**Background**

People who have lost a hand at the wrist often have a good socket and shoulder harness, but cannot afford a hand that closes around objects. They need a body-powered, 3D-printed prosthetic hand with five working digits. This one is a right hand for an adult. The maker is a small 3D-printing workshop. Every hand is scaled to its wearer, so moulds never pay, and the printers take rigid filament only.

**Goals**

- One pull of the harness cable closes all five digits. They open by themselves when it slackens.
- A digit that touches the object first must not stop the others.
- Carry 0.5 kg in a wrap grip, and pinch objects of 2 to 20 mm between thumb and index finger.
- At the full pull, 900 N·mm of closing torque remains at the middle finger's knuckle.
- The empty hand closes within 50 mm of cable travel.
- Slack that develops in use can be taken up from outside.

**Constraints**

- About 100 hands a year.
- Materials and bought parts below €40 a hand.
- At most 400 g, 255 mm long with its wrist stud, and 100 mm across the knuckles.
- The socket's wrist unit takes about 25 mm of 1/2-20 UNF thread. The harness cable ends in a receiver for a 3/16 inch ball. Everything else must fit inside the hand.
- An ordinary pull is 150 N, and a full pull 250 N.
- Any fingertip may be knocked backward with 30 N.
- Several hundred grips a day, indoors and out, at 0 to 40 °C.

---

## What one pull has to do

The wearer gives 250 N and 50 mm. Each finger has two moving joints, of 70° and 80°. With the tendon 11.5 mm from the knuckle axis and 8.6 mm from the middle joint's, a full curl takes up 2 × 11.5 × sin 35° + 2 × 8.6 × sin 40° = 24 mm of cord. The last knuckle is only a sculpted bend; a third joint would use up more of the stroke.

The empty hand needs less, because the index stops on the thumb. The carrier that pulls the four fingers then moves about 19 mm.

| Choice | Options, at the brief's limits | Verdict |
|---|---|---|
| Pull on the fingers | Direct: 19 mm of cable, but 0.54 × 250 / 2 × 11 = 743 N·mm at the middle knuckle | Below 900 before any friction |
| | Tripled: 3 × 19 = 57 mm | Over 50 mm |
| | Doubled: 38 mm and 1,490 N·mm before losses | Chosen |
| Sharing within a pair | Rigid balance bar: fingers 23 mm apart, strokes differing by up to 24 mm | Cannot tilt that far |
| | One cord for two fingers, round a sheave | Chosen |
| Joint | Steel pin and separate spring | Seven pins and ten springs to buy and fit |
| | Flat rubber hinge, 3 mm thick: 136 N of tendon pull on 6.5 × 3 mm is 7 MPa | Squashes, and the axis wanders |
| | Rubber bar on the axis, twisted | Chosen |
| Wrist stud | Printed thread: 30 N × 205 mm on an 11.3 mm root is 43 MPa across the layers | Likely to snap |
| | Stock steel bolt | Chosen |

## Joints that open by themselves

Each joint is a tongue in a fork. A rubber bar lies on the axis. Windows in the cheeks hold its ends, a seat in the tongue holds its middle, and it twists between them. It is pin and return spring at once.

The four knuckles share one axis, so one 88 mm bar serves them all. Seven bars cover ten joints.

The seats are turned 20 to 28° against the windows, so a bar pushes its digit open even at rest. At the middle knuckle, taking a shear modulus near 7 MPa, stiffness is 2 × 7 × 28 / 9 = 44 N·mm/rad. A 28° preload, less 2° of play, gives 20 N·mm. The finger's weight, at most 26 g about 50 mm from the axis, asks for about 13.

Rubber is a poor bearing, so it only centres the joint. Under the tendon's pull a greased hub of 5.5 mm radius closes its 0.3 mm of play and carries the load. The cheeks, with 0.6 mm, stay clear, except at the thumb's tip, where they bear on two lands. A small hub keeps friction at a short lever.

A lip on each tongue lands on a ledge in the fork and stops backward bending. The little finger's middle joint is the worst: 30 N × 46 mm / 7.15 mm = 193 N on about 2.7 × 3.5 mm, or 20 MPa.

## Sharing the pull among five digits

Index and middle finger share one tendon, ring and little finger another. Each tendon rounds a sheave at one end of a balance bar. The arms are 16 and 19 mm, so the pairs get 54 and 46 % of the force. The drive cord rounds a third sheave in the middle, which doubles the pull, and ends on a rocker that hands 0.3 of its tension to the thumb.

Torques at mid-swing and 250 N, before friction:

| Joint | Tendon, N | Lever, mm | N·mm |
|---|---|---|---|
| Index / middle knuckle | 136 | 10.0 / 11.0 | 1,360 / 1,490 |
| Ring / little knuckle | 114 | 11.0 / 10.5 | 1,250 / 1,200 |
| Index and middle finger, middle joint | 136 | 8.1 | 1,100 |
| Ring / little, middle joint | 114 | 8.1 / 7.5 | 920 / 860 |
| Thumb base / tip | 75 | 10.8 / 6.9 | 810 / 520 |

The bars take back roughly 15 to 70 N·mm each. Braided polyethylene of 0.8 mm holds 90 kg, and a knot keeps half: 440 N against 136. The 1.5 mm drive cord keeps about 1,225 N against 250.

The sheaves run greased on 4 mm pins. With a friction of 0.1 each loses about 2 × 0.1 × 2 / 5.75 = 7 %. Ball bearings would lose less, but plain bores add nothing to the cost, and the cost aim decides for them.

## Thumb against index

The index knuckle has the stiffest bar of the four, so that finger curls at its middle joint and comes down onto the thumb. That joint is skewed by 8° to carry the tip toward the thumb's pad. The thumb's tip has a short tendon lever, which helps to keep it from curling out of the pinch, given enough friction at the pad.

## Past a solid stud

The bolt fills the middle of the wrist, so the drive cord leaves below it, through a PTFE tube with two 31° bends of 20 mm radius. The bolt's head sits in a hexagon pocket 12.6 mm behind the wrist face, backed by the cover.

## Pieces and processes

At 100 differently scaled hands a year, printing is the only sensible way to make the rigid pieces. One PLA serves them all: it is cheap, stiff and prints accurately. The rubber cannot be printed here, so the bars are flat profiles that a laser cuts from stock sheet.

| Pieces | Material | Process, and what it asks |
|---|---|---|
| Palm | PLA | Printed standing on the wrist face; chamber open to the palm side so supports come out |
| Cover | PLA | Printed standing on its wrist end; neither skin nor floor lies on supports |
| 5 first segments | PLA | Printed on their backs, layers along the link |
| 4 fingertips | PLA | Printed on the nail, bearing face up |
| Thumb tip | PLA | Printed on its end, in 0.12 mm layers for the ridges |
| Balance bar, rocker, slider, 3 sheaves | PLA | Printed flat and solid; pin holes drilled |
| 7 hinge bars | Polyurethane rubber, 85 Shore A | Laser-cut from 3 mm sheet |

Bought: the 1/2-20 × 1 1/2 bolt, ball terminal, PTFE tube, five steel pins, three M3 screws with inserts, and cord. The pins are glued, because a press fit in PLA cracks or creeps.

## Assembly and service

1. Melt in the inserts and push the bolt back through the wrist.
2. Join each tip to its segment with a soaped bar.
3. Set the four fingers and the thumb in their forks. A thread sewn through the knuckle bar's nose draws it in from the little finger.
4. Push in the bar of the thumb's base.
5. Build and string the whole balance mechanism on the open cover, thread the tendons to the tips, and close the cover with three screws.
6. Draw the cords taut and tie them round posts in the tips, then knot on the ball.

The knots in the tips and behind the ball stay reachable from outside; those on the rocker lie under the cover. The slider has 30 mm of room, or 60 mm of pull, so settling knots do not end the stroke early.

## Check against the brief

| Target | Verdict |
|---|---|
| One pull closes, hand reopens | Closing met by calculation; full reopening, against the cords' friction and with rubber that has set, to be tested |
| Touching digit does not stop others | Met within each pair and for the thumb. Missed in part between pairs: a 35° tilt gives 35 × sin 35° = 20 mm of the 24 mm, so one pair held fully open stops the other just short, and even before that the drive cord rubs on a sheave's guard: from about 17°, or 35 × sin 17° = 10 mm, when index and middle finger lead. Before release, the balance bar must be changed so that either pair can close its full 24 mm with the other held open, and all cords must run clear of each other and of the sheaves' guards. More tilt alone won't do: 24 mm takes 43°, where the drive sheave and its nearer neighbour lie only 16 × cos 43° = 11.7 mm apart across the pull, and the drive cord needs 13 mm to pass. To be worked out are longer arms, for which the chamber's wall and a cover screw leave no room, or a second level for the drive sheave, whose pull would then tip the bar. Neither change is in the model yet: it still has the balance bar and cord runs judged here |
| 0.5 kg wrap grip | To be tested |
| Pinch, 2 to 20 mm | To be tested. It needs a friction near 0.35; at 0.3 or less the thumb can curl under the object. Bare PLA can't be relied on for that against smooth things, so the pads need a facing with more grip, or the thumb's tip a still shorter tendon lever; the model has neither so far |
| 900 N·mm at the middle knuckle | To be tested. It is weakest fully open, where the lever is 9.4 mm: friction may take about 360 of 1,280 N·mm |
| 50 mm of cable | Met, 38 mm |
| Slack taken up from outside | Met |
| 100 a year, no moulds | No moulds: met, as all is printed, cut from sheet or bought. Still to be worked out are the printer hours for two hands a week, and how the model, now of one size, scales round a bolt, pins and sheet that don't |
| €40 | Not costed; one filament, stock sheet, plain sheaves and a stock bolt serve it |
| 400 g | Estimated at 320 to 360 g; to be weighed |
| 255 mm long | Met, 231 mm |
| 100 mm across knuckles | Met, about 91 mm |
| Wrist thread and ball | Met: 25.5 mm of 1/2-20 stud, 3/16 ball. All else lies inside the hand, save the end of the drive cord's tube, which comes out under the wrist: the 10 mm balance bar and rocker have a chamber 10.7 mm deep |
| 150 and 250 N pulls | Cords met, with a margin of 3 or more; printed pieces to be tested |
| 30 N knock | 20 MPa at the worst ledge; to be tested as a blow |
| Several hundred grips a day | To be tested; the rubber shears by up to about 70 % at the stops, so the bars are replaceable |
| 0 to 40 °C | To be tested. PLA softens only from about 55 °C, but it creeps under load when warm, and a hot car can warp the hand: a filament that stands more heat, or a warning to the wearer, has yet to be decided on |

design.py (build123d, millimetres) builds the pieces and their assembly, and ends with product, the parts list, where each made piece names the folder of its shop programs. Its other words: bodies: what moves as one, the first standing still; joins: how the copies of a body hold; joints: a tree, each at 0 in the pose drawn; holds_by: the pair that keeps a setting, or hand, or load; flexible: thin and springy; stops: copies that meet at the end of a range; couples: gears, screws, belts and cables; cables: drawn only; order: each copy with the way it comes from, and how far; show: about six seconds of the product at work; stands: false if it is held, hung or bolted down; mounted: what a wall, door or bench holds; bends: pressed aside as the other moves; in_place: wound, tied or threaded where it sits; carries: the load of its use; yearly: how many are made in a year; spec: the ratings, loads, sizes and flows of such a product; tools: tool points with their payload. Part 1 of 2:

FILE: design.py
"""Prosthetic hand, right: ten joints on rubber torsion bars, closed by one cord through a whippletree."""
from bisect import bisect
from functools import cache
from itertools import accumulate
from math import asin, atan2, cos, degrees, dist, hypot, radians, sin, tan
from typing import NamedTuple

from build123d import *


# The hand's datum is the knuckle axis: x runs to the wrist, y to the little finger, z to the back of the hand.
LIFT = 62.3  # the knuckle axis above the floor

# ---------------------------------------------------------------- joints
# Each joint is a tongue in a fork. A rubber bar on the axis sits in the fork's windows and the tongue's seat, and twists between them.
SEAM = 0.6  # round the cheeks and the tongue's lip
SIDE_PLAY = 0.3  # beside the tongue
HUB_R, HUB_PLAY = 5.5, 0.3  # the play is under SEAM, so that the tendon's pull bears on the small, greased hub and the cheeks don't drag
CRADLE, HORN_W, HORN_H = 60, 2, 5.5  # a horn on each cheek carries the hub's bearing so many degrees past the ledge, beyond the line of the tendon's pull
STOP_PLAY = 0.1  # under the lip, for the steps of the layers
# A bar has stiff keys where it is held, and waists where it twists: at most about 60% shear in a full fist, and 35% round a cup.
BAR_W, BAR_H, KEY_L = 6.5, 3, 2.2
WAIST_R, KEY_R = 0.8, 0.25
BAR_PLAY, BAR_SQUEEZE = 0.2, 0.5  # only the last key is squeezed, once the bar is home
WINDOW = (BAR_W + BAR_PLAY, BAR_H + BAR_PLAY)  # the soaped bar slides through
BAR_TURN = 2  # the preload turns the keys through their play, until they bear in the windows
LEAD_IN = 0.4


class Joint(NamedTuple):
    """Angles run from the tongue's own link toward the palm side."""
    cheek: float  # radius of the fork's cheeks
    lip: float  # radius of the tongue's end
    at: tuple = (0, 0)  # x and z of the axis in the digit
    link: int = -1  # the way along x in which the tongue's link lies
    swing: float = 70
    tongue: float = 10
    window: float = 0
    back: float = -62  # where the link's shoulders end on the back of the hand
    shoulder: float = 55  # where they end on the palm side; the fork begins one swing further on
    ledge: float = 175  # where the lip lands when the digit is open
    horns: bool = True
    cord: float = 11.5  # radius at which the tendon leaves each piece
    twist: tuple = (9, 9)  # free lengths of the bar on the -y and +y side of the seat
    waist: float = 5  # the bar's width along them
    preload: float = 28  # the seat is turned against the windows, so that the bar holds the digit open against its weight even after the rubber has set
    flare: float = 2.5  # radius between the tongue and the shoulders
    skew: float = 0  # the axis is turned about z, so that the tip curls toward the thumb


def tip_joint(cheek, lip, at, **other):
    return Joint(cheek, lip, at, link=1, swing=80, tongue=7.5, window=-27, back=-110, shoulder=22, ledge=140, cord=8.6, twist=(5.8, 5.8), waist=3, preload=24, flare=0)._replace(**other)


class Digit(NamedTuple):
    place: Location
    base: Joint
    end: Joint
    knot: tuple  # x and z of the post that the tendon is tied to, and the angle at which its pocket opens
    rows: tuple  # control sections of the skin: x and z on the back, x and z on the pad, width
    full: float = 1.03  # 1 makes the sections ellipses


# The index knuckle is the stiffest of the four, so that the finger curls onto the thumb; the thumb's bars are stiffer still, so that it waits for the index.
# The index's middle joint is skewed, so that its tip lands on the thumb's pad even when the thumb is pushed back to its stop.
INDEX = Digit(Pos(0, -34.5, 0), Joint(15.5, 19.5, cord=10.5, twist=(7, 7), waist=5.4), tip_joint(10, 11, (-38.5, -11.5), skew=8), (-59, -40, -15), (
    (22, 18, 22, -15, 25), (9, 21, 9, -15, 25), (-5, 15, -4, -16, 25), (-20, 7, -14, -19, 24), (-32, 0, -25, -21, 22), (-43, -2, -33, -22, 21), (-48, -6, -36, -24, 20),
    (-53, -14, -40, -29, 18), (-63, -22, -48, -33, 18), (-66, -24, -51, -33, 18), (-67, -29, -52, -35, 18), (-73, -46, -55, -50, 19), (-74, -52, -61, -55, 13)))
MIDDLE = Digit(Pos(0, -11.5, 0), Joint(20, 22), tip_joint(11.5, 11.5, (-48, -9)), (-71, -42, -15), (
    (22, 22, 22, -15, 24), (9, 24, 9, -14, 24), (-5, 19, -4, -14, 23), (-22, 12, -18, -13, 21), (-36, 5, -31, -16, 19), (-49, 0, -41, -19, 19), (-55, -2, -45, -19, 19),
    (-63, -12, -50, -26, 19), (-74, -22, -59, -32, 18), (-78, -25, -64, -33, 18), (-79, -30, -63, -36, 18), (-85, -52, -69, -56, 18), (-87, -58, -74, -61, 12)))
RING = Digit(Pos(0, 11, 0), Joint(17, 21.5, twist=(9, 8.5)), tip_joint(9, 10, (-46, -7)), (-67, -41, -15), (
    (22, 22, 22, -15, 23), (9, 23, 9, -15, 23), (-5, 17, -4, -15, 22), (-22, 10, -19, -13, 20), (-35, 5, -31, -14, 18), (-47, 1, -39, -16, 19), (-54, -3, -43, -18, 19),
    (-62, -14, -50, -26, 18), (-72, -24, -58, -33, 17), (-74, -26, -59, -34, 17), (-75, -31, -60, -37, 17), (-80, -47, -65, -51, 17), (-83, -56, -72, -59, 11)))
LITTLE = Digit(Pos(0, 32, 0), Joint(11, 18, tongue=8, cord=11, twist=(8, 7), preload=20, flare=0), tip_joint(9, 8.5, (-32, -7), cord=8, twist=(4.6, 4.6), waist=2), (-50, -30, -15), (
    (22, 15, 22, -15, 18), (9, 17, 9, -15, 18), (-5, 13, -4, -15, 17), (-14, 7, -13, -12, 16), (-24, 4, -22, -13, 15), (-32, 2, -26, -14, 16), (-39, -2, -30, -17, 16),
    (-43, -8, -33, -19, 15), (-51, -12, -39, -21, 15), (-55, -15, -42, -23, 15), (-56, -21, -44, -26, 15), (-62, -35, -49, -39, 15), (-63, -43, -54, -46, 10)))
THUMB = Digit(Location((43, -60, -27.5), (106, 25, 31)), Joint(12.5, 18, swing=45, tongue=12, window=-64, back=-75, shoulder=52, cord=11, twist=(6, 6), preload=26, flare=0),
              tip_joint(8.5, 9, (-31, 0), swing=60, back=-90, shoulder=68, horns=False, twist=(5, 5), waist=4, preload=22), (-49, -15, -110), (
    (20, 12, 20, -17, 26), (9, 15, 9, -17, 26), (-1, 14, -2, -16, 25), (-9, 11, -8, -15, 22), (-19, 8, -16, -15, 19), (-30, 7, -25, -14, 19),
    (-35, 3, -27, -15, 22), (-39, -2, -29, -19, 25), (-47, -7, -37, -23, 23), (-57, -12, -48, -24, 20), (-59, -15, -54, -22, 12)), full=1.12)
WEB_RELIEF = ((-10, -13), (-8.5, -19), (-14.5, -34), (-25, -25))  # x and z in the thumb
# The back of the thumb is too thin for horns, so its tip's cheeks bear on lands in the first segment: their angles and width
LAND, LAND_W = (-25, 45), 2.5
# Radius and angle at which the tendon leaves the thumb's first segment and its tip; the short lever keeps the tip from curling out of a pinch
THUMB_MOUTHS = ((20, 27), (7.2, 110))
WEB_GAP, PAD_GAP = 4, 20  # the wedges left open at the sides of the thumb's two joints
FINGERS = (INDEX, MIDDLE, RING, LITTLE)
KNUCKLE_BAYS = (-56, -21.9, 0.2, 23, 50)  # y at which one knuckle's cheeks give way to the next one's
# The knuckle bar is drawn in from the little finger by a thread sewn through its nose, which comes out under the index; a hook takes its tail to draw it out
KNUCKLE_BAR_Y = (-45.8, 42.2)
DRAW_HOLE = ((0, -44.8, 0), (0, -42, -16))
HINGE_L, LITTLE_HINGE_L, THUMB_HINGE_L, THUMB_TIP_HINGE_L = 17.6, 15, 20, 16
NAIL_AT, NAIL_W, NAIL_DEEP, NAIL_FLANK = 0.25, 0.5, 2.8, 30  # the notch under each nail's edge; NAIL_AT is a share of the tip's height
RIDGE_SLOPE, RIDGE_W, RIDGE_H, RIDGES = 25, 0.9, 0.5, (-3.4, 0.4, 2.6)  # round the thumb's pad
RIDGE_CLEAR, RIDGE_FROM = 14, 103  # they begin at this radius and angle about the joint

# ---------------------------------------------------------------- palm
# Control sections of the skin at x, as (y, z): round the thumb side and the palm, then over the back from the little finger to the index.
PALM = {
    -24: [(-46, -4), (-46, -8), (-44, -12), (-40, -14), (-36, -15), (-33, -15), (-30, -15), (-27, -15), (-24, -15), (-10, -14), (4, -14), (19, -14), (35, -12),
          (40, -4), (32, 4), (25, 2), (22, -10), (19, 5), (11, 14), (3, 6), (0, -5), (-3, 9), (-11, 12), (-19, 9), (-22, -7), (-25, 0), (-34, 8), (-44, 0)],
    -13: [(-46, 0), (-47, -6), (-46, -11), (-43, -16), (-38, -17), (-33, -17), (-30, -17), (-27, -17), (-24, -17), (-9, -16), (7, -16), (23, -17), (40, -13),
          (43, 2), (33, 10), (26, 8), (24, -4), (21, 9), (12, 15), (3, 11), (0, 2), (-3, 13), (-11, 16), (-19, 14), (-22, 1), (-25, 7), (-35, 13), (-44, 7)],
    0: [(-49, 4), (-48, -3), (-45, -9), (-42, -13), (-38, -16), (-34, -17), (-30, -17), (-27, -17), (-23, -17), (-7, -16), (10, -17), (27, -18), (45, -11),
        (43, 8), (33, 17), (27, 13), (24, 9), (20, 14), (14, 21), (5, 19), (1, 12), (-6, 20), (-12, 23), (-18, 19), (-23, 13), (-27, 15), (-34, 19), (-44, 15)],
    10: [(-50, 7), (-52, -5), (-48, -15), (-41, -18), (-35, -18), (-31, -18), (-27, -18), (-23, -18), (-19, -18), (-4, -18), (13, -18), (30, -18), (45, -9),
         (43, 8), (34, 17), (28, 16), (27, 12), (22, 11), (16, 23), (8, 22), (3, 18), (-6, 21), (-11, 23), (-18, 21), (-26, 17), (-30, 18), (-34, 21), (-43, 17)],
    17: [(-52, 3), (-52, -10), (-48, -18), (-39, -20), (-32, -20), (-28, -20), (-24, -20), (-20, -20), (-16, -20), (-2, -19), (14, -19), (31, -18), (43, -7),
         (42, 9), (35, 16), (30, 14), (28, 14), (25, 14), (16, 20), (7, 20), (2, 21), (-4, 21), (-11, 21), (-20, 19), (-26, 19), (-31, 19), (-36, 19), (-44, 16)],
    22: [(-53, -1), (-52, -19), (-49, -23), (-44, -24), (-36, -24), (-32, -23), (-26, -22), (-19, -21), (-15, -21), (-1, -19), (15, -20), (32, -18), (42, -6),
         (41, 10), (36, 16), (28, 16), (25, 16), (21, 17), (14, 19), (5, 21), (0, 21), (-4, 21), (-11, 21), (-20, 19), (-25, 19), (-28, 19), (-36, 19), (-46, 13)],
    26: [(-53, -2), (-55, -26), (-65, -26), (-75, -30), (-53, -37), (-42, -33), (-30, -25), (-21, -22), (-14, -21), (0, -19), (16, -21), (32, -18), (42, -6),
         (41, 10), (35, 16), (28, 17), (24, 17), (18, 18), (11, 20), (4, 21), (-1, 21), (-5, 21), (-12, 21), (-21, 19), (-26, 19), (-30, 19), (-36, 18), (-46, 12)],
    34: [(-53, -2), (-60, -17), (-71, -23), (-75, -39), (-63, -50), (-54, -45), (-44, -34), (-28, -25), (-13, -21), (2, -20), (18, -22), (33, -18), (42, -5),
         (40, 8), (34, 14), (27, 17), (22, 18), (17, 19), (12, 20), (5, 21), (-2, 22), (-8, 22), (-15, 21), (-22, 20), (-29, 19), (-34, 18), (-39, 15), (-46, 9)],
    45: [(-54, 0), (-62, -8), (-73, -17), (-75, -27), (-70, -40), (-59, -41), (-45, -33), (-28, -25), (-12, -22), (3, -22), (19, -23), (33, -18), (40, -6),
         (38, 6), (32, 13), (27, 16), (22, 18), (17, 19), (12, 20), (4, 22), (-4, 22), (-12, 22), (-20, 21), (-28, 19), (-33, 17), (-38, 14), (-42, 11), (-47, 7)],
    58: [(-55, -2), (-62, -9), (-71, -15), (-73, -23), (-69, -33), (-57, -37), (-42, -32), (-27, -27), (-12, -25), (3, -25), (18, -24), (31, -18), (38, -7),
         (36, 4), (31, 10), (26, 14), (21, 16), (16, 18), (10, 20), (3, 21), (-6, 22), (-16, 21), (-25, 19), (-31, 17), (-36, 14), (-40, 11), (-44, 8), (-48, 5)],
    74: [(-47, -2), (-53, -9), (-56, -16), (-56, -22), (-51, -26), (-43, -28), (-33, -29), (-22, -29), (-11, -28), (3, -27), (17, -24), (29, -17), (33, -6),
         (31, 3), (27, 9), (23, 12), (18, 15), (11, 17), (5, 18), (-2, 19), (-9, 19), (-17, 18), (-23, 16), (-29, 13), (-33, 11), (-36, 9), (-38, 7), (-41, 4)],
    91: [(-34, -1), (-37, -6), (-39, -11), (-38, -16), (-35, -21), (-31, -25), (-25, -28), (-18, -29), (-10, -29), (3, -26), (16, -22), (27, -14), (31, -3),
         (29, 5), (25, 9), (20, 12), (14, 14), (7, 16), (0, 17), (-6, 16), (-12, 15), (-18, 13), (-21, 12), (-23, 11), (-25, 9), (-27, 7), (-29, 5), (-31, 3)],
    107: [(-29, -1), (-29, -5), (-29, -9), (-29, -14), (-28, -18), (-26, -21), (-22, -24), (-16, -26), (-9, -26), (4, -24), (16, -20), (26, -12), (31, -2),
          (31, 7), (27, 13), (21, 16), (14, 18), (8, 18), (1, 18), (-5, 19), (-9, 19), (-12, 19), (-15, 18), (-17, 17), (-21, 15), (-24, 12), (-26, 9), (-28, 4)],
    124: [(-36, 0), (-34, -6), (-32, -10), (-30, -13), (-28, -16), (-25, -19), (-21, -21), (-16, -22), (-9, -22), (4, -21), (16, -17), (25, -9), (29, 1),
          (29, 10), (27, 17), (23, 23), (17, 27), (10, 28), (4, 27), (-2, 26), (-4, 26), (-6, 26), (-10, 26), (-16, 25), (-21, 23), (-26, 20), (-32, 14), (-36, 7)],
}
WRIST_AT, WRIST_TILT, WRIST_EDGE_R = (118.5, -3, 0.5), 9, 2.5
WRIST_SEAM_AT, WRIST_SEAM_W, WRIST_SEAM_ENDS, WRIST_SEAM_CORE = 13.6, 1.4, 2.5, (0.97, 1.02)  # the core runs between two shares of the wrist's section
# Wrist bolt: 1/2-20 UNF x 1 1/2 hexagon head (ASME B18.2.1), the stud of prosthetic terminal devices.
BOLT_D, BOLT_PITCH, BOLT_L, BOLT_AF, BOLT_HEAD_H = 12.7, 1.27, 38.1, 19.05, 7.9
BOLT_THREAD_L, BOLT_CHAMFER = 31.75, 0.8
STUD_L = 25.5
PLAY = 0.3  # round the bolt and the cover

# The chamber for the whippletree, open to the palm side; outlines are x and y
MID = WRIST_AT[1]
CHAMBER = ((24.5, -31), (56, -31), (66, -39.5), (84, -39.5), (96, -31), (96, -15), (100, -15), (100, 9), (86, 9), (83, 19), (66, 25), (24.5, 25))
COVER = ((14.5, -9), (22, -34), (34, -34), (44, -39.5), (85, -39.5), (100, -28), (100, 19), (66, 28), (22, 28), (14.5, 3))
FLOOR_Z, CHAMBER_Z = -15.2, -4.5  # the cover's seat, on which the balance bars slide, and the chamber's top
WALL, HOLLOW_Z, BOSS_R, BOSS_H = 3, -9, 4.5, 8
HOLLOW = ((51, 50), (26, 25), (26, -31), (40, -31), (79, -70), (96, -70), (96, 50))  # it leaves the thumb's mound solid, and its side pockets print without support
COVER_T = 15.5  # at most: it takes the sharp tip off the rim at the thumb's mound
CHAMBER_R, COVER_R = 1.5, 6
LEAD_TAPER = 10  # at the mouth of the bolt's pocket
SCREWS = ((19.7, MID), (47, -33.5), (92.5, 13.5))
SCREW_D, SCREW_L, SCREW_HEAD_D, SCREW_HEAD_H, SCREW_KEY, SCREW_HOLE, SCREW_SINK, SCREW_GRIP = 3, 6, 5.7, 1.65, 2, 3.4, 6.4, 2.2  # ISO 7380 M3
INSERT_D, INSERT_L, INSERT_HOLE_L = 4, 4, 6

# ---------------------------------------------------------------- whippletree and cords
# Each pair of fingers shares one tendon, round a sheave at an end of the primary bar. The drive cord goes round the bar's middle sheave, which doubles the pull,
# and ends on the secondary bar, a rocker that hands three tenths of the cord's tension to the thumb. So each digit keeps its share, wherever the others stop.
CORD_D, DRIVE_CORD_D, CHANNEL_D, BEND_R = 0.8, 1.5, 2, 6
MOUTH_R, MOUTH_TURN = 5, 35  # each channel ends in a trumpet
FAN, FAN_L = 5, 38  # half the angle and the length of the straight, tapered ways through the palm, in which the tendons run clear
KNOT_L, KNOT_W, KNOT_R, POST_D = 7, 5, 1.5, 3  # the pocket in each tip, and the post across it
PIN_D, PIN_L, PIVOT_L, PIN_HOLE, PIN_BORE = 4, 10, 20, 4.1, 4.2  # ISO 2338, glued into the one with cyanoacrylate, since a press fit in PLA cracks or creeps, and running greased in the other
SHEAVE_D, SHEAVE_ROOT_D, SHEAVE_T, SHEAVE_RIM = 13, 10, 4.5, 0.5
BALANCE_T, CLEVIS, SLIDE_PLAY = 10, 5, 0.2
CORD_Z = FLOOR_Z + SLIDE_PLAY + BALANCE_T / 2
PRIMARY_X, PRIMARY_R, PRIMARY_TILT = 33, 8.5, 35
PRIMARY_ARMS = (-16, 19)  # the three pins are in line, so the shares hold as the bar tilts; index and middle finger get the larger
GUARD = 45  # degrees each way: a wall close behind each sheave keeps a slack cord in its groove
SLIDER_L, SLIDER_W, SLIDER_T, TRUNNION_D = 12, 10, 2.5, 6  # the primary bar tilts on a slider, which runs in a groove of the cover
RAIL_W, RAIL_IN = 2.5, 1  # two ribs in the palm hold the bar down, just inside its outer pins
PULL_ROOM = 30  # the bar's travel: 20 closes the hand, and the rest lets knots settle, which the harness strap then takes up
SECONDARY_AT, SECONDARY_SWING = (77, -14), 50
SECONDARY_ARMS = ((6, 55), (21, -100))  # length and angle, to the drive cord's pin and to the thumb's post
SECONDARY_HUB_R, SECONDARY_END_R, SECONDARY_SLOT = 4.5, 3.5, 3.5
# The block on the cover ends the primary bar's travel, holds the secondary bar's pivot and the liner, and backs the bolt's head.
BLOCK_X, BLOCK_Y, BLOCK_END, BLOCK_TOP = PRIMARY_X + PRIMARY_R + PULL_ROOM, (-20, 7), 95.5, 0
BACKING_W, POCKET_END = 14, (87.5, -2)
# The drive cord leaves under the wrist in a PTFE tube, by two easy bends; its flared end keeps the tube in place.
LINER_D, LINER_BORE, LINER_R, LINER_FLARE = 4, 2, 20, 1
EXIT_X, EXIT_Z = (77.5, 102, 111), -25

WRIST = Plane(WRIST_AT, x_dir=(0, 1, 0), z_dir=(cos(radians(WRIST_TILT)), 0, sin(radians(WRIST_TILT))))
BOLT_SEAT = WRIST.offset(STUD_L - BOLT_L)
OVER = Rot(180, 0, 0)


# ---------------------------------------------------------------- skins
def faired(cage, t):
    """The section at t along a cubic B-spline through a cage of control sections."""
    spans = len(cage) - 3
    k = min(int(t), spans - 1)
    knot = lambda i: min(max(i, 0), spans)
    rings = cage[k:k + 4]
    for step in (1, 2, 3):
        shares = [(t - knot(k + i + step - 3)) / (knot(k + i + 1) - knot(k + i + step - 3)) for i in range(4 - step)]
        rings = [[tuple(u + (v - u) * s for u, v in zip(p, q)) for p, q in zip(a, b)] for a, b, s in zip(rings, rings[1:], shares)]
    return rings[0]


def sections(cage, short=0.0, count=60, fine=300):
    """Sections at even steps, since a loft through uneven ones bulges."""
    step = (len(cage) - 3 - short) / fine
    rings = [faired(cage, i * step) for i in range(fine + 1)]
    run = [0, *accumulate(sum(map(dist, a, b)) for a, b in zip(rings, rings[1:]))]
    spots = [(min(bisect(run, s := run[-1] * k / (count - 1)), fine) - 1, s) for k in range(count)]
    return [faired(cage, (i + (s - run[i]) / (run[i + 1] - run[i])) * step) for i, s in spots]


@cache
def digit_skin(rows, full, grow=0.0):
    """A whole finger or thumb, closed by a dome."""
    size = 6 / (4 + 2 * full * cos(radians(45)))
    cage = []
    for xb, zb, xp, zp, width in rows:
        centre, up = Vector(xb + xp, 0, zb + zp) / 2, Vector(xb - xp, 0, zb - zp) / 2
        up, across = up + up.normalized() * grow, Vector(0, width / 2 + grow, 0)
        cage.append([centre + (across * cos(radians(a)) + up * sin(radians(a))) * size * (full if a % 90 else 1) for a in range(315, -45, -45)])
    cage.append([centre + (p - centre) * 0.02 for p in cage[-1]])
    rings = sections([[tuple(p) for p in ring] for ring in cage], short=0.04)
    with BuildPart() as skin:
        loft([Face(Wire([Edge.make_bspline((ring * 2)[k:k + 5], range(9), 3) for k in (0, 2, 4, 6)])) for ring in rings])
    return skin.part


def palm_loft(wall=0.0):
    """Palm, thumb mound and wrist in one loft; with a wall, the room inside it."""
    cage = [[Vector(x, y, z) + Vector(0, MID - y, CORD_Z - z).normalized() * wall for y, z in ring[8:] + ring[:8]] for x, ring in PALM.items()]
    rings = sections([[tuple(p) for p in ring] for ring in cage])
    with BuildPart() as body:
        loft([Face(Wire([Edge.make_bspline(ring, range(len(ring) + 1), 3, periodic=True)])) for ring in rings])
    return body.part


@cache
def palm_skin():
    with BuildPart() as skin:
        add(palm_loft())
        split(bisect_by=WRIST, keep=Keep.BOTTOM)
        fillet(skin.faces().sort_by(Axis.X)[-1].edges(), WRIST_EDGE_R)
    return skin.part


# ---------------------------------------------------------------- joint features
def joint_place(joint):
    """In the digit, with y along the axis."""
    return Pos(joint.at[0], 0, joint.at[1]) * Rot(0, 0, -joint.skew)


def joint_plane(joint):
    """Square to the axis, with x toward the tongue's link and y toward the palm side."""
    place = joint_place(joint)
    return Plane(place.position, x_dir=place.x_axis.direction * joint.link, z_dir=place.y_axis.direction * joint.link)


def polar(radius, angle):
    return Vector(radius * cos(radians(angle)), radius * sin(radians(angle)))


def fan(radius, start, end):
    with BuildSketch() as sketch:
        with BuildLine():
            CenterArc((0, 0), radius, start, end - start)
            Polyline(polar(radius, end), (0, 0), polar(radius, start))
        make_face()
    return sketch.sketch


def mouth(joint, fork):
    """Where the tendon leaves the fork or the tongue's link."""
    return joint_plane(joint).from_local_coords(polar(*THUMB_MOUTHS[fork]) if joint is THUMB.end else polar(joint.cord, joint.shoulder + joint.swing * fork))


def discs(joint, radius, gap, width=40):
    """One each side of the tongue, rounded toward it."""
    with BuildPart() as pair:
        with BuildSketch(joint_plane(joint).offset(gap / 2)):
            Circle(radius)
        extrude(amount=(width - gap) / 2)
        if joint.flare:
            fillet(pair.faces().sort_by(joint_plane(joint).location.z_axis)[0].edges(), joint.flare)
        mirror(about=joint_plane(joint))
    return pair.part


def twist_bore(joint):
    return Circle(hypot(joint.waist, BAR_H) / 2 + BAR_PLAY, mode=Mode.PRIVATE)


def horns(joint, hub, play):
    """One on each cheek, from the ledge round the hub; with play, their pockets in the tongue."""
    inside = joint.tongue / 2 - HORN_W + SIDE_PLAY - play
    with BuildPart() as pair:
        with BuildSketch(joint_plane(joint).offset(inside)):
            with Locations(Rot(0, 0, joint.ledge)):
                Rectangle(2 * (joint.lip + 2 * SEAM), 2 * (HORN_H + play))
            add(fan(2 * joint.lip, joint.ledge - 2, joint.ledge + CRADLE + degrees(play / hub)), mode=Mode.INTERSECT)
            Circle(hub, mode=Mode.SUBTRACT)
        extrude(amount=HORN_W + 2 * SIDE_PLAY)
        mirror(about=joint_plane(joint))
    return pair.part


def seat(joint):
    """The bar's way through a tongue: from each side a helical lead turns its keys from the window's angle to the seat's."""
    plane, side, turned = joint_plane(joint), joint.tongue / 2 + SIDE_PLAY, joint.window + joint.preload
    wide = [size + LEAD_IN for size in WINDOW]
    with BuildPart() as way:
        for y, size, angle in ((-side, wide, joint.window), (-KEY_L / 2, WINDOW, turned), (KEY_L / 2, WINDOW, turned), (side, wide, joint.window)):
            with BuildSketch(plane.offset(y)):
                Rectangle(*size, rotation=angle)
        loft(ruled=True)
        for way_out in (-1, 1):
            with BuildSketch(plane.offset(way_out * KEY_L / 2)):
                add(twist_bore(joint))
            extrude(amount=way_out * (side - KEY_L / 2))
    return way.part


def tongue_waste(joint, reach=110, width=40):
    """All that a link loses round a joint: what is left is its tongue."""
    plane, recesses = joint_plane(joint), discs(joint, joint.cheek + SEAM, joint.tongue)
    with BuildPart() as waste:
        with BuildSketch(plane):
            add(fan(reach, joint.shoulder, joint.back + 360))
        extrude(amount=width / 2, both=True)
        with BuildSketch(plane):
            add(fan(joint.lip, joint.ledge + degrees(STOP_PLAY / joint.lip), joint.back + 360))
            Circle(HUB_R)
        extrude(amount=joint.tongue / 2, both=True, mode=Mode.SUBTRACT)
        add(recesses)
        if joint.horns:
            add(horns(joint, HUB_R, SIDE_PLAY))
    return waste.part


def fork_slot(joint, reach):
    """The slot between a fork's cheeks, with the ledge for the lip, the hub's bearing and the bores in which the bar twists."""
    plane, half = joint_plane(joint), joint.tongue / 2 + SIDE_PLAY
    with BuildPart() as slot:
        if joint.flare:
            with BuildSketch(plane):
                add(fan(reach, joint.back - 2, joint.shoulder + joint.swing))
            extrude(amount=half + joint.flare, both=True)
            add(discs(joint, joint.cheek, 2 * half), mode=Mode.SUBTRACT)
        with BuildSketch(plane):
            add(fan(reach, joint.back - 2, joint.shoulder + joint.swing))
            add(fan(joint.lip + SEAM, joint.ledge, joint.back + 360))
            Circle(HUB_R + HUB_PLAY)
        extrude(amount=half, both=True)
        if joint.horns:
            add(horns(joint, HUB_R + HUB_PLAY, 0), mode=Mode.SUBTRACT)
        with BuildSketch(plane.offset(-(KEY_L / 2 + joint.twist[0]) * joint.link)):
            add(twist_bore(joint))
        extrude(amount=(KEY_L + sum(joint.twist)) * joint.link)
        with BuildSketch(plane.offset(-(half + LEAD_IN) * joint.link)):  # leads the bar into the far window
            Rectangle(*WINDOW, rotation=joint.window)
        extrude(amount=LEAD_IN * joint.link, taper=-45)
    return slot.part


def cheek_waste(joint, reach, y0, y1, swing=None):
    """What lies outside a fork's round cheeks between y0 and y1, with the wedge that lets the joint close."""
    with BuildPart() as waste:
        with BuildSketch(joint_plane(joint).offset(y0 * joint.link)):
            add(fan(reach, joint.back - 2, joint.shoulder + (swing or joint.swing)))
            Circle(joint.cheek, mode=Mode.SUBTRACT)
        extrude(amount=(y1 - y0) * joint.link)
    return waste.part


def window(joint, y0, y1):
    """The bar's way through a fork."""
    with BuildPart() as way:
        with BuildSketch(joint_plane(joint).offset(y0 * joint.link)):
            Rectangle(*WINDOW, rotation=joint.window)
        extrude(amount=(y1 - y0) * joint.link)
    return way.part


def cord_way(*corners, radius=BEND_R):
    with BuildLine() as way:
        FilletPolyline(*corners, radius=radius) if len(corners) > 2 else Line(*corners)
    return way.wire()


def trumpet(at, toward, throat, length=LEAD_IN, past=2):
    """A rounded mouth, over which the cord turns; behind its throat it widens again."""
    depth, rim = MOUTH_R * sin(radians(MOUTH_TURN)), throat + MOUTH_R * (1 - cos(radians(MOUTH_TURN)))
    with BuildPart() as bell:
        with BuildSketch(Plane.XZ):
            with BuildLine():
                RadiusArc((throat, -depth), (rim, 0), MOUTH_R)
                Polyline((rim, 0), (rim, past), (0, past), (0, -depth - length), (throat + length * tan(radians(FAN)), -depth - length), (throat, -depth))
            make_face()
        revolve(axis=Axis.Z)
    return Plane(at, z_dir=toward).location * bell.part


def channel(*corners, past=1.5):
    """A cord's channel, with a trumpet at each mouth."""
    ends = ((corners[0], (corners[0] - corners[1]).normalized()), (corners[-1], (corners[-1] - corners[-2]).normalized()))
    first, last = (at + toward * past for at, toward in ends)
    way, bells = cord_way(first, *corners[1:-1], last), [trumpet(*end, CHANNEL_D / 2 - 0.1) for end in ends]
    with BuildPart() as bore:
        with BuildSketch(Plane(first, z_dir=corners[1] - first)):
            Circle(CHANNEL_D / 2)
        sweep(path=way)
        add(bells)
    return bore.part


# ---------------------------------------------------------------- cord routes
def segment_route(digit):
    return mouth(digit.base, False), mouth(digit.end, False)


def tip_route(digit):
    start, knot = mouth(digit.end, True), Vector(digit.knot[0], 0, digit.knot[1])
    return (start, knot) if digit is THUMB else (start, Vector(digit.rows[9][0] + 2 * digit.rows[9][2], 0, digit.rows[9][1] + 2 * digit.rows[9][3]) / 3 + Vector(0, 0, 2), knot)


def in_hand(digit, point):
    return (digit.place * Pos(point)).position


def palm_mouth(digit):
    return in_hand(digit, mouth(digit.base, True))


def secondary_eye(arm, turn=0.0):
    length, angle = SECONDARY_ARMS[arm]
    return Vector(*SECONDARY_AT, CORD_Z) + polar(length, angle + turn)


def palm_aim(digit):
    """Where a tendon meets its sheave or post, with the hand half closed."""
    if digit is THUMB:
        return secondary_eye(1, SECONDARY_SWING / 2)
    pair, side = divmod(FINGERS.index(digit), 2)
    return Vector(PRIMARY_X + PULL_ROOM / 3, MID + PRIMARY_ARMS[pair] + (2 * side - 1) * (SHEAVE_ROOT_D + CORD_D) / 2, CORD_Z)


def palm_way(digit):
    """From a trumpet at the fork straight into the chamber, widening as the tendon fans out."""
    return trumpet(palm_mouth(digit), palm_mouth(digit) - palm_aim(digit), CHANNEL_D / 2, FAN_L)


EXIT_Y = MID + (SHEAVE_ROOT_D + DRIVE_CORD_D) / 2
EXIT_ROUTE = tuple(Vector(x, EXIT_Y, z) for x, z in zip((BLOCK_X, *EXIT_X), (CORD_Z, CORD_Z, EXIT_Z, EXIT_Z)))
# The drive cord is knotted behind a 3/16 ball terminal under the wrist, which the harness cable's receiver takes
BALL_D, SHANK_D, SHANK_L = 4.76, 3.2, 7
TERMINAL = Pos(EXIT_X[-1] + SHANK_L, EXIT_Y, EXIT_Z) * Rot(0, 90, 0)


def liner_body(diameter, past=0.0):
    """A round section along the drive cord's way out, flared where the cord comes in."""
    way = cord_way(*EXIT_ROUTE[:-1], EXIT_ROUTE[-1] + Vector(past, 0, 0), radius=LINER_R)
    with BuildPart() as body:
        with BuildSketch(Plane(EXIT_ROUTE[0], z_dir=(1, 0, 0))):
            Circle(diameter / 2)
        sweep(path=way)
        with Locations(Plane(EXIT_ROUTE[0], z_dir=(1, 0, 0))):
            Cone(diameter / 2 + LINER_FLARE, diameter / 2 - LINER_FLARE / 2, 1.5 * LINER_FLARE, align=(Align.CENTER, Align.CENTER, Align.MIN))
    return body.part


# ---------------------------------------------------------------- digits
def first_segment(digit):
    """A tongue at each end, and the tendon's channel from one to the other."""
    with BuildPart() as segment:
        add(digit_skin(digit.rows, digit.full))
        for joint in (digit.base, digit.end):
            add(tongue_waste(joint), mode=Mode.SUBTRACT)
            add(seat(joint), mode=Mode.SUBTRACT)
        add(channel(*segment_route(digit)), mode=Mode.SUBTRACT)
    return segment.part


def swung_thumb(joint, way, play=SIDE_PLAY):
    """The thumb's skin, with play, turned through a joint's whole swing."""
    return digit_skin(THUMB.rows, THUMB.full, play).rotate(Axis((joint.at[0], 0, joint.at[1]), (0, joint.link, 0)), way * joint.swing)


def thumb_hood(joint, gap, reach, play=SIDE_PLAY):
    """The thumb's joints show only a narrow wedge: the first segment swings into a hollow under the web and under the pad"""
    with BuildPart() as hollow:
        add(cheek_waste(joint, 55, -20, 20))
        add(swung_thumb(joint, 1, play), mode=Mode.INTERSECT)
        add(cheek_waste(joint, reach, -22, 22, swing=gap))
    return hollow.part


def pad_fins():
    """Two fins carry the thumb's pad across the wedge, with the tendon between them, and stand under the ledge."""
    joint, slit = THUMB.end, CHANNEL_D / 2 + SIDE_PLAY
    plane, half = joint_plane(joint), joint.tongue / 2
    with BuildPart() as fins:
        for reach, width in ((30, half - SIDE_PLAY), (joint.cheek, half + 2 * SIDE_PLAY)):
            with BuildSketch(plane):
                add(fan(reach, joint.shoulder + 2, joint.ledge))
                Circle(HUB_R + HUB_PLAY, mode=Mode.SUBTRACT)
            extrude(amount=width, both=True)
        with BuildSketch(plane):
            add(fan(35, joint.shoulder, THUMB_MOUTHS[1][1]))
        extrude(amount=slit, both=True, mode=Mode.SUBTRACT)
    return fins.part


def tip(digit, fork=None, ridges=None):
    """A fork with its windows, the tendon's channel, the pocket and post for its knot, and the nail's edge."""
    xb, zb, xp, zp, width = digit.rows[-1]
    x, z, opens = digit.knot
    fork = fork or (cheek_waste(digit.end, 110, -25, 25), fork_slot(digit.end, 30))
    with BuildPart() as piece:
        add(digit_skin(digit.rows, digit.full))
        if ridges:
            add(ridges)
        for waste in fork:
            add(waste, mode=Mode.SUBTRACT)
        add(window(digit.end, -20, 20), mode=Mode.SUBTRACT)
        add(channel(*tip_route(digit)), mode=Mode.SUBTRACT)
        with BuildSketch(Plane((x, 0, z), x_dir=(0, 1, 0), z_dir=(cos(radians(opens)), 0, sin(radians(opens)))).offset(-POST_D)):
            RectangleRounded(KNOT_W, KNOT_L, KNOT_R)
        extrude(amount=14, mode=Mode.SUBTRACT)
        with BuildSketch(Plane((x, 0, z), z_dir=(0, 1, 0))):
            Circle(POST_D / 2)
        extrude(amount=KNOT_W / 2 + LEAD_IN, both=True)
        with BuildSketch(Plane((xb + (xp - xb) * NAIL_AT, 0, zb + (zp - zb) * NAIL_AT), x_dir=(xp - xb, 0, zp - zb), z_dir=(0, 1, 0))):
            Polygon((0, -NAIL_DEEP), (NAIL_W, -NAIL_DEEP), (NAIL_W + 2 * NAIL_DEEP * tan(radians(NAIL_FLANK)), NAIL_DEEP), (0, NAIL_DEEP), align=None)
        extrude(amount=width, both=True, mode=Mode.SUBTRACT)
    return piece.part


def make_index_segment():
    """The sharp edges where the horns' pockets run out of the skewed lip are broken"""
    joint = INDEX.end
    corner = polar(joint.lip, joint.ledge + degrees(asin((HORN_H + SIDE_PLAY) / joint.lip)))
    with BuildPart() as segment:
        add(first_segment(INDEX))
        spots = [joint_plane(joint).from_local_coords(corner + Vector(0, 0, side * (joint.tongue - HORN_W) / 2)) for side in (-1, 1)]
        chamfer([segment.edges().sort_by_distance(spot)[0] for spot in spots], 2 * LEAD_IN)
    return segment.part


def make_middle_segment():
    return first_segment(MIDDLE)


def make_ring_segment():
    return first_segment(RING)


def make_little_segment():
    return first_segment(LITTLE)


def make_thumb_segment():
    joint = THUMB.end
    with BuildPart() as groove:  # takes the pad's fins
        with BuildSketch(joint_plane(joint)):
            add(fan(30, joint.shoulder - joint.swing, joint.shoulder + 1))
            Circle(HUB_R, mode=Mode.SUBTRACT)
        extrude(amount=joint.tongue / 2, both=True)
        add(swung_thumb(joint, -1), mode=Mode.INTERSECT)
    with BuildPart() as lands:
        with BuildSketch(joint_plane(joint).offset(joint.tongue / 2)):
            add(fan(joint.cheek + 2 * SEAM, *LAND))
            Circle(joint.cheek + HUB_PLAY, mode=Mode.SUBTRACT)
        extrude(amount=LAND_W)
        mirror(about=Plane.XZ)
    with BuildPart() as segment:
        add(first_segment(THUMB))
        add(groove.part, mode=Mode.SUBTRACT)
        add(lands.part)
    return segment.part


def make_index_tip():
    return tip(INDEX)


def make_middle_tip():
    return tip(MIDDLE)


def make_ring_tip():
    return tip(RING)


def make_little_tip():
    return tip(LITTLE)


def make_thumb_tip():
    with BuildPart() as ridges:
        with BuildSketch(Plane.XZ):
            with Locations(Rot(0, 0, RIDGE_SLOPE)):
                with Locations(*[(-45, -level) for level in RIDGES]):
                    Rectangle(40, RIDGE_W)
        extrude(amount=20, both=True)
        with BuildSketch(joint_plane(THUMB.end)):
            Circle(RIDGE_CLEAR)
            add(fan(30, 0, RIDGE_FROM))
        extrude(amount=20, both=True, mode=Mode.SUBTRACT)
        add(digit_skin(THUMB.rows, THUMB.full, RIDGE_H), mode=Mode.INTERSECT)
    return tip(THUMB, [waste - pad_fins() for waste in (thumb_hood(THUMB.end, PAD_GAP, 110), fork_slot(THUMB.end, THUMB.end.cheek))], ridges.part)


# ---------------------------------------------------------------- palm and cover
def outline(corners, radius, inset=0.0):
    with BuildSketch() as sketch:
        Polygon(*corners, align=None)
        fillet(sketch.vertices(), radius)
        if inset:
            offset(amount=-inset)
    return sketch.sketch


def wrist_seam():
    """A groove over the back of the wrist; one flank slopes, so that it prints standing"""
    plane = WRIST.offset(-WRIST_SEAM_AT)
    wrist = plane.to_local_coords(section(palm_skin(), plane).face())
    with BuildPart() as core:
        for depth, share in zip((0, WRIST_SEAM_W), WRIST_SEAM_CORE):
            with BuildSketch(plane.offset(-depth)):
                add(scale(wrist, share, about=(0, 0, 0), mode=Mode.PRIVATE))
        loft(ruled=True)
    with BuildPart() as seam:
        with BuildSketch(plane):
            with Locations((0, WRIST_SEAM_ENDS)):
                Rectangle(90, 40, align=(Align.CENTER, Align.MIN))
        extrude(amount=-WRIST_SEAM_W)
        add(core.part, mode=Mode.SUBTRACT)
    return seam.part


def web_relief():
    with BuildPart() as relief:
        with BuildSketch(Plane.XZ):
            Polygon(*WEB_RELIEF[::-1], align=None)
        extrude(amount=20, both=True)
    return relief.part


def make_palm():
    with BuildPart() as chamber:
        with BuildSketch(Plane.XY.offset(HOLLOW_Z)):
            Polygon(*HOLLOW, align=None)
        extrude(amount=40)
        add(palm_loft(WALL), mode=Mode.INTERSECT)
        with BuildSketch(Plane.XY.offset(CHAMBER_Z)):
            add(outline(CHAMBER, CHAMBER_R))
        extrude(amount=FLOOR_Z - 1 - CHAMBER_Z)
        with BuildSketch(Plane.XY.offset(FLOOR_Z - 1)):
            with Locations(*SCREWS):
                Circle(BOSS_R)
        extrude(amount=BOSS_H + 1, mode=Mode.SUBTRACT)
        # the rails, sloped at their ends to print standing
        low, end = FLOOR_Z + BALANCE_T + 2 * SLIDE_PLAY, BLOCK_X - PRIMARY_R + PIN_D / 2
        for y in (MID + PRIMARY_ARMS[0] + RAIL_IN, MID + PRIMARY_ARMS[1] - RAIL_IN):
            with BuildSketch(Plane.XZ.offset(-y)):
                Polygon((0, low), (end, low), (end + 30, low + 30), (0, low + 30), align=None)
            extrude(amount=RAIL_W / 2, both=True, mode=Mode.SUBTRACT)
    seam, mound = wrist_seam(), (thumb_hood(THUMB.base, WEB_GAP, 24, RIDGE_H + SIDE_PLAY), web_relief(), fork_slot(THUMB.base, 16), window(THUMB.base, -22, 22))
    with BuildPart() as palm:
        add(palm_skin())
        add(seam, mode=Mode.SUBTRACT)
        # knuckles
        for finger, y0, y1 in zip(FINGERS, KNUCKLE_BAYS, KNUCKLE_BAYS[1:]):
            add(cheek_waste(finger.base, 35, y0, y1), mode=Mode.SUBTRACT)
            add(finger.place * fork_slot(finger.base, 35), mode=Mode.SUBTRACT)
        add(LITTLE.place * window(LITTLE.base, KNUCKLE_BAR_Y[0] - BAR_PLAY - LITTLE.place.position.Y, 20), mode=Mode.SUBTRACT)
        with BuildSketch(Plane(DRAW_HOLE[0], z_dir=Vector(DRAW_HOLE[1]) - Vector(DRAW_HOLE[0]))):
            Circle(CHANNEL_D / 2)
        extrude(amount=dist(*DRAW_HOLE), mode=Mode.SUBTRACT)
        # thumb mound
        for waste in mound:
            add(THUMB.place * waste, mode=Mode.SUBTRACT)
        # chamber, cover seat and insert holes
        with BuildSketch(Plane.XY.offset(FLOOR_Z)):
            add(outline(COVER, COVER_R))
        extrude(amount=-30, mode=Mode.SUBTRACT)
        add(chamber.part, mode=Mode.SUBTRACT)
        with Locations(*[Pos(x, y, FLOOR_Z) * OVER for x, y in SCREWS]):
            CounterSinkHole(INSERT_D / 2, INSERT_D / 2 + LEAD_IN, INSERT_HOLE_L, 90)
        # wrist bolt
        with BuildSketch(BOLT_SEAT):
            RegularPolygon((BOLT_AF + PLAY) / 2, 6, major_radius=False)
        extrude(amount=-BOLT_HEAD_H, mode=Mode.SUBTRACT)
        with BuildSketch(BOLT_SEAT.offset(-BOLT_HEAD_H)):
            RegularPolygon((BOLT_AF + PLAY) / 2, 6, major_radius=False)
        extrude(amount=-BOLT_HEAD_H, taper=-LEAD_TAPER, mode=Mode.SUBTRACT)
        with Locations(BOLT_SEAT.location * OVER):
            CounterSinkHole((BOLT_D + PLAY) / 2, (BOLT_D + PLAY) / 2 + BOLT_CHAMFER, STUD_L, 90)
        # cords
        for digit in (*FINGERS, THUMB):
            add(palm_way(digit), mode=Mode.SUBTRACT)
        add(liner_body(LINER_D + PLAY, SHANK_L), mode=Mode.SUBTRACT)
    with BuildPart() as upright:  # its own origin is the middle of the wrist face
        add(WRIST.to_local_coords(palm.part))
    return upright.part


def make_cover():
    """The palm's skin outside; inside, the floor on which the whole whippletree is built up and strung."""
    with BuildPart() as block:
        with BuildSketch(Plane.XY.offset(FLOOR_Z)):
            with Locations((BLOCK_X, BLOCK_Y[0])):
                Rectangle(BLOCK_END - BLOCK_X, BLOCK_Y[1] - BLOCK_Y[0], align=Align.MIN)
            with Locations((BLOCK_END, MID)):
                Rectangle(max(COVER)[0] - PLAY - BLOCK_END, BACKING_W, align=(Align.MIN, Align.CENTER))
        extrude(amount=BLOCK_TOP - FLOOR_Z)
        with BuildSketch(Plane.XY.offset(FLOOR_Z)):
            with Locations(POCKET_END):
                RectangleRounded(30, 30, SECONDARY_HUB_R, align=Align.MAX)
        extrude(amount=BALANCE_T + 2 * SLIDE_PLAY, mode=Mode.SUBTRACT)
        with BuildSketch(BOLT_SEAT.offset(-BOLT_HEAD_H - 0.1)):
            Rectangle(2 * BOLT_AF, 2 * BOLT_AF)
        extrude(amount=BOLT_HEAD_H, mode=Mode.SUBTRACT)
    with BuildPart() as cover:
        with BuildSketch(Plane.XY.offset(FLOOR_Z)):
            add(outline(COVER, COVER_R, PLAY))
        extrude(amount=-COVER_T)
        chamfer(cover.edges().group_by(Axis.Z)[-1], LEAD_IN)
        add(palm_skin(), mode=Mode.INTERSECT)
        add(block.part)
        with BuildSketch(Plane.XY.offset(FLOOR_Z)):
            with Locations((PRIMARY_X + PULL_ROOM / 2, MID)):
                Rectangle(PULL_ROOM + SLIDER_L, SLIDER_W + 2 * SLIDE_PLAY)
        extrude(amount=-SLIDER_T - SLIDE_PLAY, mode=Mode.SUBTRACT)
        with Locations((*SECONDARY_AT, BLOCK_TOP)):
            CounterSinkHole(PIN_HOLE / 2, PIN_HOLE / 2 + LEAD_IN, PIVOT_L, 90)
        add(liner_body(LINER_D + PLAY), mode=Mode.SUBTRACT)
        add(palm_way(THUMB), mode=Mode.SUBTRACT)
        with BuildSketch(Plane.XY.offset(FLOOR_Z)):
            with Locations(*SCREWS):
                Circle(SCREW_HOLE / 2)
        extrude(amount=-SCREW_GRIP, mode=Mode.SUBTRACT)
        with BuildSketch(Plane.XY.offset(FLOOR_Z - SCREW_GRIP)):
            with Locations(*SCREWS):
                Circle(SCREW_SINK / 2)
        extrude(amount=-30, mode=Mode.SUBTRACT)
    return cover.part


# ---------------------------------------------------------------- hinge bars and balance bars
def hinge_bar(ends, seats):
    """A flat profile along y, nose first, with a waist on each side of each seat (its y and its joint)."""
    nose, tail = ends
    waists = [(y + side * (KEY_L + length) / 2, length, joint.waist) for y, joint in seats for side, length in zip((-1, 1), joint.twist)]
    last = waists[-1][0] + waists[-1][1] / 2
    with BuildPart() as bar:
        with BuildSketch() as profile:
            with Locations((0, nose)):
                Rectangle(BAR_W, tail - nose, align=(Align.CENTER, Align.MIN))
            with Locations((0, last)):
                Rectangle(WINDOW[0] + BAR_SQUEEZE, tail - last, align=(Align.CENTER, Align.MIN))
            for y, length, width in waists:
                with Locations(*[(side * (width + BAR_W) / 2, y) for side in (-1, 1)]):
                    RectangleRounded(BAR_W, length, min(WAIST_R, (BAR_W - width) / 4), mode=Mode.SUBTRACT)
            fillet([corner for corner in profile.vertices() if abs(corner.X) > BAR_W / 2 - 0.01], KEY_R)
        extrude(amount=BAR_H / 2, both=True)
    return bar.part


def single_bar(length, joint):
    return hinge_bar((-length / 2, length / 2), [(0, joint)])


def make_knuckle_bar():
    return hinge_bar(KNUCKLE_BAR_Y, [(finger.place.position.Y, finger.base) for finger in FINGERS])


def make_hinge_bar():
    return single_bar(HINGE_L, INDEX.end)


def make_little_hinge_bar():
    return single_bar(LITTLE_HINGE_L, LITTLE.end)


def make_thumb_hinge_bar():
    return single_bar(THUMB_HINGE_L, THUMB.base)


def make_thumb_tip_hinge_bar():
    return single_bar(THUMB_TIP_HINGE_L, THUMB.end)


SHEAVES = (PRIMARY_ARMS[0], 0, PRIMARY_ARMS[1])


def make_primary_bar():
    """Two plates with three sheaves between them, joined by the cords' guards."""
    with BuildSketch() as guard:
        add(fan(2 * PRIMARY_R, -GUARD, GUARD))
        Rectangle(4 * PRIMARY_R, SHEAVE_D, mode=Mode.INTERSECT)
    with BuildPart() as bar:
        with BuildSketch():
            with Locations((0, sum(PRIMARY_ARMS) / 2)):
                SlotCenterToCenter(PRIMARY_ARMS[1] - PRIMARY_ARMS[0], 2 * PRIMARY_R, rotation=90)
        extrude(amount=BALANCE_T / 2, both=True)
        with BuildSketch():
            Rectangle(4 * PRIMARY_R, 4 * PRIMARY_ARMS[1])
            for y in SHEAVES:
                with Locations(Pos(0, y) * Rot(0, 0, 0 if y else 180)):
                    add(guard.sketch, mode=Mode.SUBTRACT)
                    Circle(SHEAVE_D / 2 + SIDE_PLAY)
        extrude(amount=CLEVIS / 2, both=True, mode=Mode.SUBTRACT)
        with BuildSketch(Plane.XY.offset(-BALANCE_T / 2)):
            Circle(TRUNNION_D / 2)
        extrude(amount=-SLIDER_T)
        chamfer(bar.edges().sort_by(Axis.Z)[0], LEAD_IN)
        with Locations(*[(0, y, BALANCE_T / 2) for y in SHEAVES]):
            CounterSinkHole(PIN_HOLE / 2, PIN_HOLE / 2 + LEAD_IN, PIN_L, 90)
    return bar.part


def make_slider():
    with BuildPart() as slider:
        with BuildSketch():
            RectangleRounded(SLIDER_L, SLIDER_W, CHAMBER_R)
        extrude(amount=-SLIDER_T)
        CounterSinkHole(TRUNNION_D / 2 + SLIDE_PLAY, TRUNNION_D / 2 + SLIDE_PLAY + LEAD_IN, SLIDER_T, 90)
    return slider.part


def make_secondary_bar():
    """A rocker, forked at both ends: the drive cord's eye lies round a steel pin, the thumb's tendon round a post."""
    short, long = (polar(*arm) for arm in SECONDARY_ARMS)
    with BuildPart() as bar:
        with BuildSketch():
            for (length, angle), radius in zip(SECONDARY_ARMS, (SECONDARY_HUB_R, SECONDARY_END_R)):
                with Locations(Rot(0, 0, angle) * Pos(length / 2, 0)):
                    SlotCenterToCenter(length, 2 * radius)
        extrude(amount=BALANCE_T / 2, both=True)
        with BuildSketch():
            with Locations(short):
                Circle(SECONDARY_ARMS[0][0] + SECONDARY_HUB_R + SIDE_PLAY)
            with Locations(long):
                Circle(POST_D / 2 + SECONDARY_SLOT)
                Circle(POST_D / 2, mode=Mode.SUBTRACT)
        extrude(amount=SECONDARY_SLOT / 2, both=True, mode=Mode.SUBTRACT)
        for at, d in ((Vector(), PIN_BORE), (short, PIN_HOLE)):
            with Locations((at.X, at.Y, BALANCE_T / 2)):
                CounterSinkHole(d / 2, d / 2 + LEAD_IN, BALANCE_T, 90)
    return bar.part


def make_sheave():
    flank = SHEAVE_T / 2 - SHEAVE_RIM
    half = [(PIN_BORE / 2, SHEAVE_T / 2 - LEAD_IN), (PIN_BORE / 2 + LEAD_IN, SHEAVE_T / 2), (SHEAVE_D / 2, SHEAVE_T / 2), (SHEAVE_D / 2, flank), (SHEAVE_ROOT_D / 2, flank - (SHEAVE_D - SHEAVE_ROOT_D) / 2)]
    with BuildPart() as sheave:
        with BuildSketch(Plane.XZ):
            Polygon(*half, *[(r, -z) for r, z in half[::-1]], align=None)
        revolve(axis=Axis.Z)
    return sheave.part

# ---------------------------------------------------------------- bought
def make_wrist_bolt():
    root = BOLT_D / 2 - 0.54 * BOLT_PITCH
    with BuildPart() as turn:  # of the unified thread's groove
        with BuildLine() as helix:
            Helix(BOLT_PITCH, BOLT_PITCH, BOLT_D / 2)
        with BuildSketch(Plane.XZ):
            with Locations((root, 0)):
                Trapezoid(0.92 * BOLT_PITCH, 0.58 * BOLT_PITCH, 60, rotation=90, align=(Align.CENTER, Align.MAX))
        sweep(path=helix.line, is_frenet=True)
    with BuildPart() as bolt:
        with BuildSketch():
            RegularPolygon(BOLT_AF / 2, 6, major_radius=False)
        extrude(amount=BOLT_HEAD_H)
        Cylinder(BOLT_D / 2, BOLT_L, rotation=(0, 0, 90), align=(Align.CENTER, Align.CENTER, Align.MAX))
        chamfer(bolt.edges().sort_by(Axis.Z)[0], BOLT_CHAMFER)
        with Locations(*[(0, 0, k * BOLT_PITCH - BOLT_L) for k in range(-1, round(BOLT_THREAD_L / BOLT_PITCH))]):
            add(turn.part, mode=Mode.SUBTRACT)
    return bolt.part


def make_ball_terminal():
    with BuildPart() as terminal:
        Sphere(BALL_D / 2)
        Cylinder(SHANK_D / 2, SHANK_L, align=(Align.CENTER, Align.CENTER, Align.MAX))
        Cylinder(DRIVE_CORD_D / 2 + 0.1, 2 * SHANK_L, mode=Mode.SUBTRACT)
    return terminal.part


def make_liner():
    with BuildPart() as liner:
        add(liner_body(LINER_D))
        add(liner_body(LINER_BORE, 1), mode=Mode.SUBTRACT)
    return liner.part


def dowel(length):
    with BuildPart() as pin:
        Cylinder(PIN_D / 2, length, align=(Align.CENTER, Align.CENTER, Align.MIN))
        chamfer(pin.edges().filter_by(GeomType.CIRCLE), LEAD_IN)
    return pin.part


def make_pin():
    return dowel(PIN_L)


def make_pivot_pin():
    return dowel(PIVOT_L)


def make_cover_screw():
    with BuildPart() as screw:
        Cylinder(SCREW_HEAD_D / 2, SCREW_HEAD_H, align=(Align.CENTER, Align.CENTER, Align.MIN))
        fillet(screw.edges().sort_by(Axis.Z)[-1], SCREW_HEAD_H - LEAD_IN)
        Cylinder(SCREW_D / 2, SCREW_L, align=(Align.CENTER, Align.CENTER, Align.MAX))
        with BuildSketch(Plane.XY.offset(SCREW_HEAD_H)):
            RegularPolygon(SCREW_KEY / 2, 6, major_radius=False)
        extrude(amount=-SCREW_HEAD_H / 2, mode=Mode.SUBTRACT)
    return screw.part


def make_insert():
    with BuildPart() as insert:
        with BuildSketch():
            Circle(INSERT_D / 2)
            Circle(SCREW_D / 2, mode=Mode.SUBTRACT)
        extrude(amount=-INSERT_L)
    return insert.part


# ---------------------------------------------------------------- assembly
UP = Pos(0, 0, LIFT)
SHEAVE_PLACES = [Vector(PRIMARY_X, MID + y, CORD_Z) for y in SHEAVES]


def bar_place(digit, joint):
    """A bar is drawn untwisted, so its keys reach a little into the windows and the seat that preload it"""
    return UP * digit.place * joint_place(joint) * Rot(0, (joint.window + joint.preload / 4) * joint.link, 0)


if __name__ == "__main__":
    hinge, sheave, pin, screw, insert = make_hinge_bar(), make_sheave(), make_pin(), make_cover_screw(), make_insert()
    assembly = Compound(children=[
        UP * WRIST.location * make_palm(),  # Palm-1
        UP * make_cover(),  # Cover-1
        UP * INDEX.place * make_index_segment(),  # Index segment-1
        UP * INDEX.place * make_index_tip(),  # Index tip-1
        UP * MIDDLE.place * make_middle_segment(),  # Middle segment-1
        UP * MIDDLE.place * make_middle_tip(),  # Middle tip-1
        UP * RING.place * make_ring_segment(),  # Ring segment-1
        UP * RING.place * make_ring_tip(),  # Ring tip-1
        UP * LITTLE.place * make_little_segment(),  # Little segment-1
        UP * LITTLE.place * make_little_tip(),  # Little tip-1
        UP * THUMB.place * make_thumb_segment(),  # Thumb segment-1
        UP * THUMB.place * make_thumb_tip(),  # Thumb tip-1
        UP * Rot(0, -BAR_TURN, 0) * make_knuckle_bar(),  # Knuckle bar-1
        *[bar_place(digit, digit.end) * hinge for digit in (INDEX, MIDDLE, RING)],  # Hinge bar
        bar_place(LITTLE, LITTLE.end) * make_little_hinge_bar(),  # Little hinge bar-1
        bar_place(THUMB, THUMB.base) * make_thumb_hinge_bar(),  # Thumb hinge bar-1
        bar_place(THUMB, THUMB.end) * make_thumb_tip_hinge_bar(),  # Thumb tip hinge bar-1
        UP * Pos(PRIMARY_X, MID, CORD_Z) * make_primary_bar(),  # Primary bar-1
        UP * Pos(PRIMARY_X, MID, FLOOR_Z) * make_slider(),  # Slider-1
        UP * Pos(*SECONDARY_AT, CORD_Z) * make_secondary_bar(),  # Secondary bar-1
        *[UP * Pos(at) * sheave for at in SHEAVE_PLACES],  # Sheave
        *[UP * Pos(at) * Pos(0, 0, -PIN_L / 2) * pin for at in (*SHEAVE_PLACES, secondary_eye(0))],  # Pin
        UP * Pos(*SECONDARY_AT, BLOCK_TOP - PIVOT_L) * make_pivot_pin(),  # Pivot pin-1
        UP * make_liner(),  # Liner-1
        UP * BOLT_SEAT.location * OVER * make_wrist_bolt(),  # Wrist bolt-1
        UP * TERMINAL * make_ball_terminal(),  # Ball terminal-1
        *[UP * Pos(x, y, FLOOR_Z) * OVER * insert for x, y in SCREWS],  # Insert
        *[UP * Pos(x, y, FLOOR_Z - SCREW_GRIP) * OVER * screw for x, y in SCREWS],  # Cover screw
    ])


# ---------------------------------------------------------------- product
def rounded(vector):
    return [round(v, 3) for v in vector]


def placed(point):
    return rounded((UP * Pos(point)).position)


def strung(body, place, corners, step=4, radius=BEND_R):
    """A cord's points along a channel."""
    way = cord_way(*[(UP * place * Pos(corner)).position for corner in corners], radius=radius)
    count = int(way.length / step) + 1 if len(corners) > 2 else 1
    return [[body, rounded(way @ t), rounded(way % t)] for t in ((1 + (way.length - 2) * k / count) / way.length for k in range(count + 1))]


def backward(way):
    return [[body, at, [-v for v in toward]] for body, at, toward in way[::-1]]


def wrapped(body, centre, radius, start, end, sense=1, step=30):
    """A cord's points round a sheave or post, from its tangent through start to its tangent through end; sense 1 is anticlockwise seen from the back of the hand."""
    def touch(point, side):
        off = point - centre
        return degrees(atan2(off.Y, off.X)) + side * (90 - degrees(asin(radius / hypot(off.X, off.Y))))
    first = touch(start, sense)
    turn = (touch(end, -sense) - first) * sense % 360
    count = int(turn / step) + 1
    return [[body, placed(centre + polar(radius, a)), rounded(polar(sense, a + 90))] for a in (first + sense * turn * k / count for k in range(count + 1))]


def tendon(name, aim, carrier):
    """From the knot in the tip through the palm, to just short of its sheave or post."""
    digit, start = DIGITS[name], palm_mouth(DIGITS[name])
    toward = (aim - start).normalized()
    return (strung(f"{name} tip", digit.place, tip_route(digit)[::-1]) + strung(name, digit.place, segment_route(digit)[::-1])
            + strung("palm", Pos(), (start, start + toward * BEND_R)) + [[carrier, placed(aim - toward * BEND_R), rounded(toward)]])


def pair_tendon(first, second, centre):
    turn = wrapped("primary", centre, (SHEAVE_ROOT_D + CORD_D) / 2, palm_mouth(DIGITS[first]), palm_mouth(DIGITS[second]))
    start, end = (Vector(at) - Vector(0, 0, LIFT) for _, at, _ in (turn[0], turn[-1]))
    return tendon(first, start, "slider") + turn + backward(tendon(second, end, "slider"))


def thumb_tendon():
    turn = wrapped("secondary", secondary_eye(1), (POST_D + CORD_D) / 2, palm_mouth(THUMB), palm_mouth(THUMB))
    return tendon("thumb", Vector(turn[0][1]) - Vector(0, 0, LIFT), "secondary") + turn


def drive_cord():
    turn = wrapped("slider", SHEAVE_PLACES[1], (SHEAVE_ROOT_D + DRIVE_CORD_D) / 2, secondary_eye(0), EXIT_ROUTE[0], -1)
    eye = [["secondary", placed(secondary_eye(0) - Vector((PIN_D + DRIVE_CORD_D) / 2, 0, 0)), [-1, 0, 0]]]
    return eye + turn + strung("palm", Pos(), EXIT_ROUTE, radius=LINER_R) + [["ball", rounded((UP * TERMINAL * Pos(0, 0, z)).position), [1, 0, 0]] for z in (-SHANK_L, 0)]


def hinge(name, on, moves, digit, joint, bar):
    at = UP * digit.place * joint_place(joint)
    return {"name": name, "type": "hinge", "on": on, "moves": moves, "at": rounded(at.position), "axis": rounded(-at.y_axis.direction), "range": [0, joint.swing], "flexes": bar}
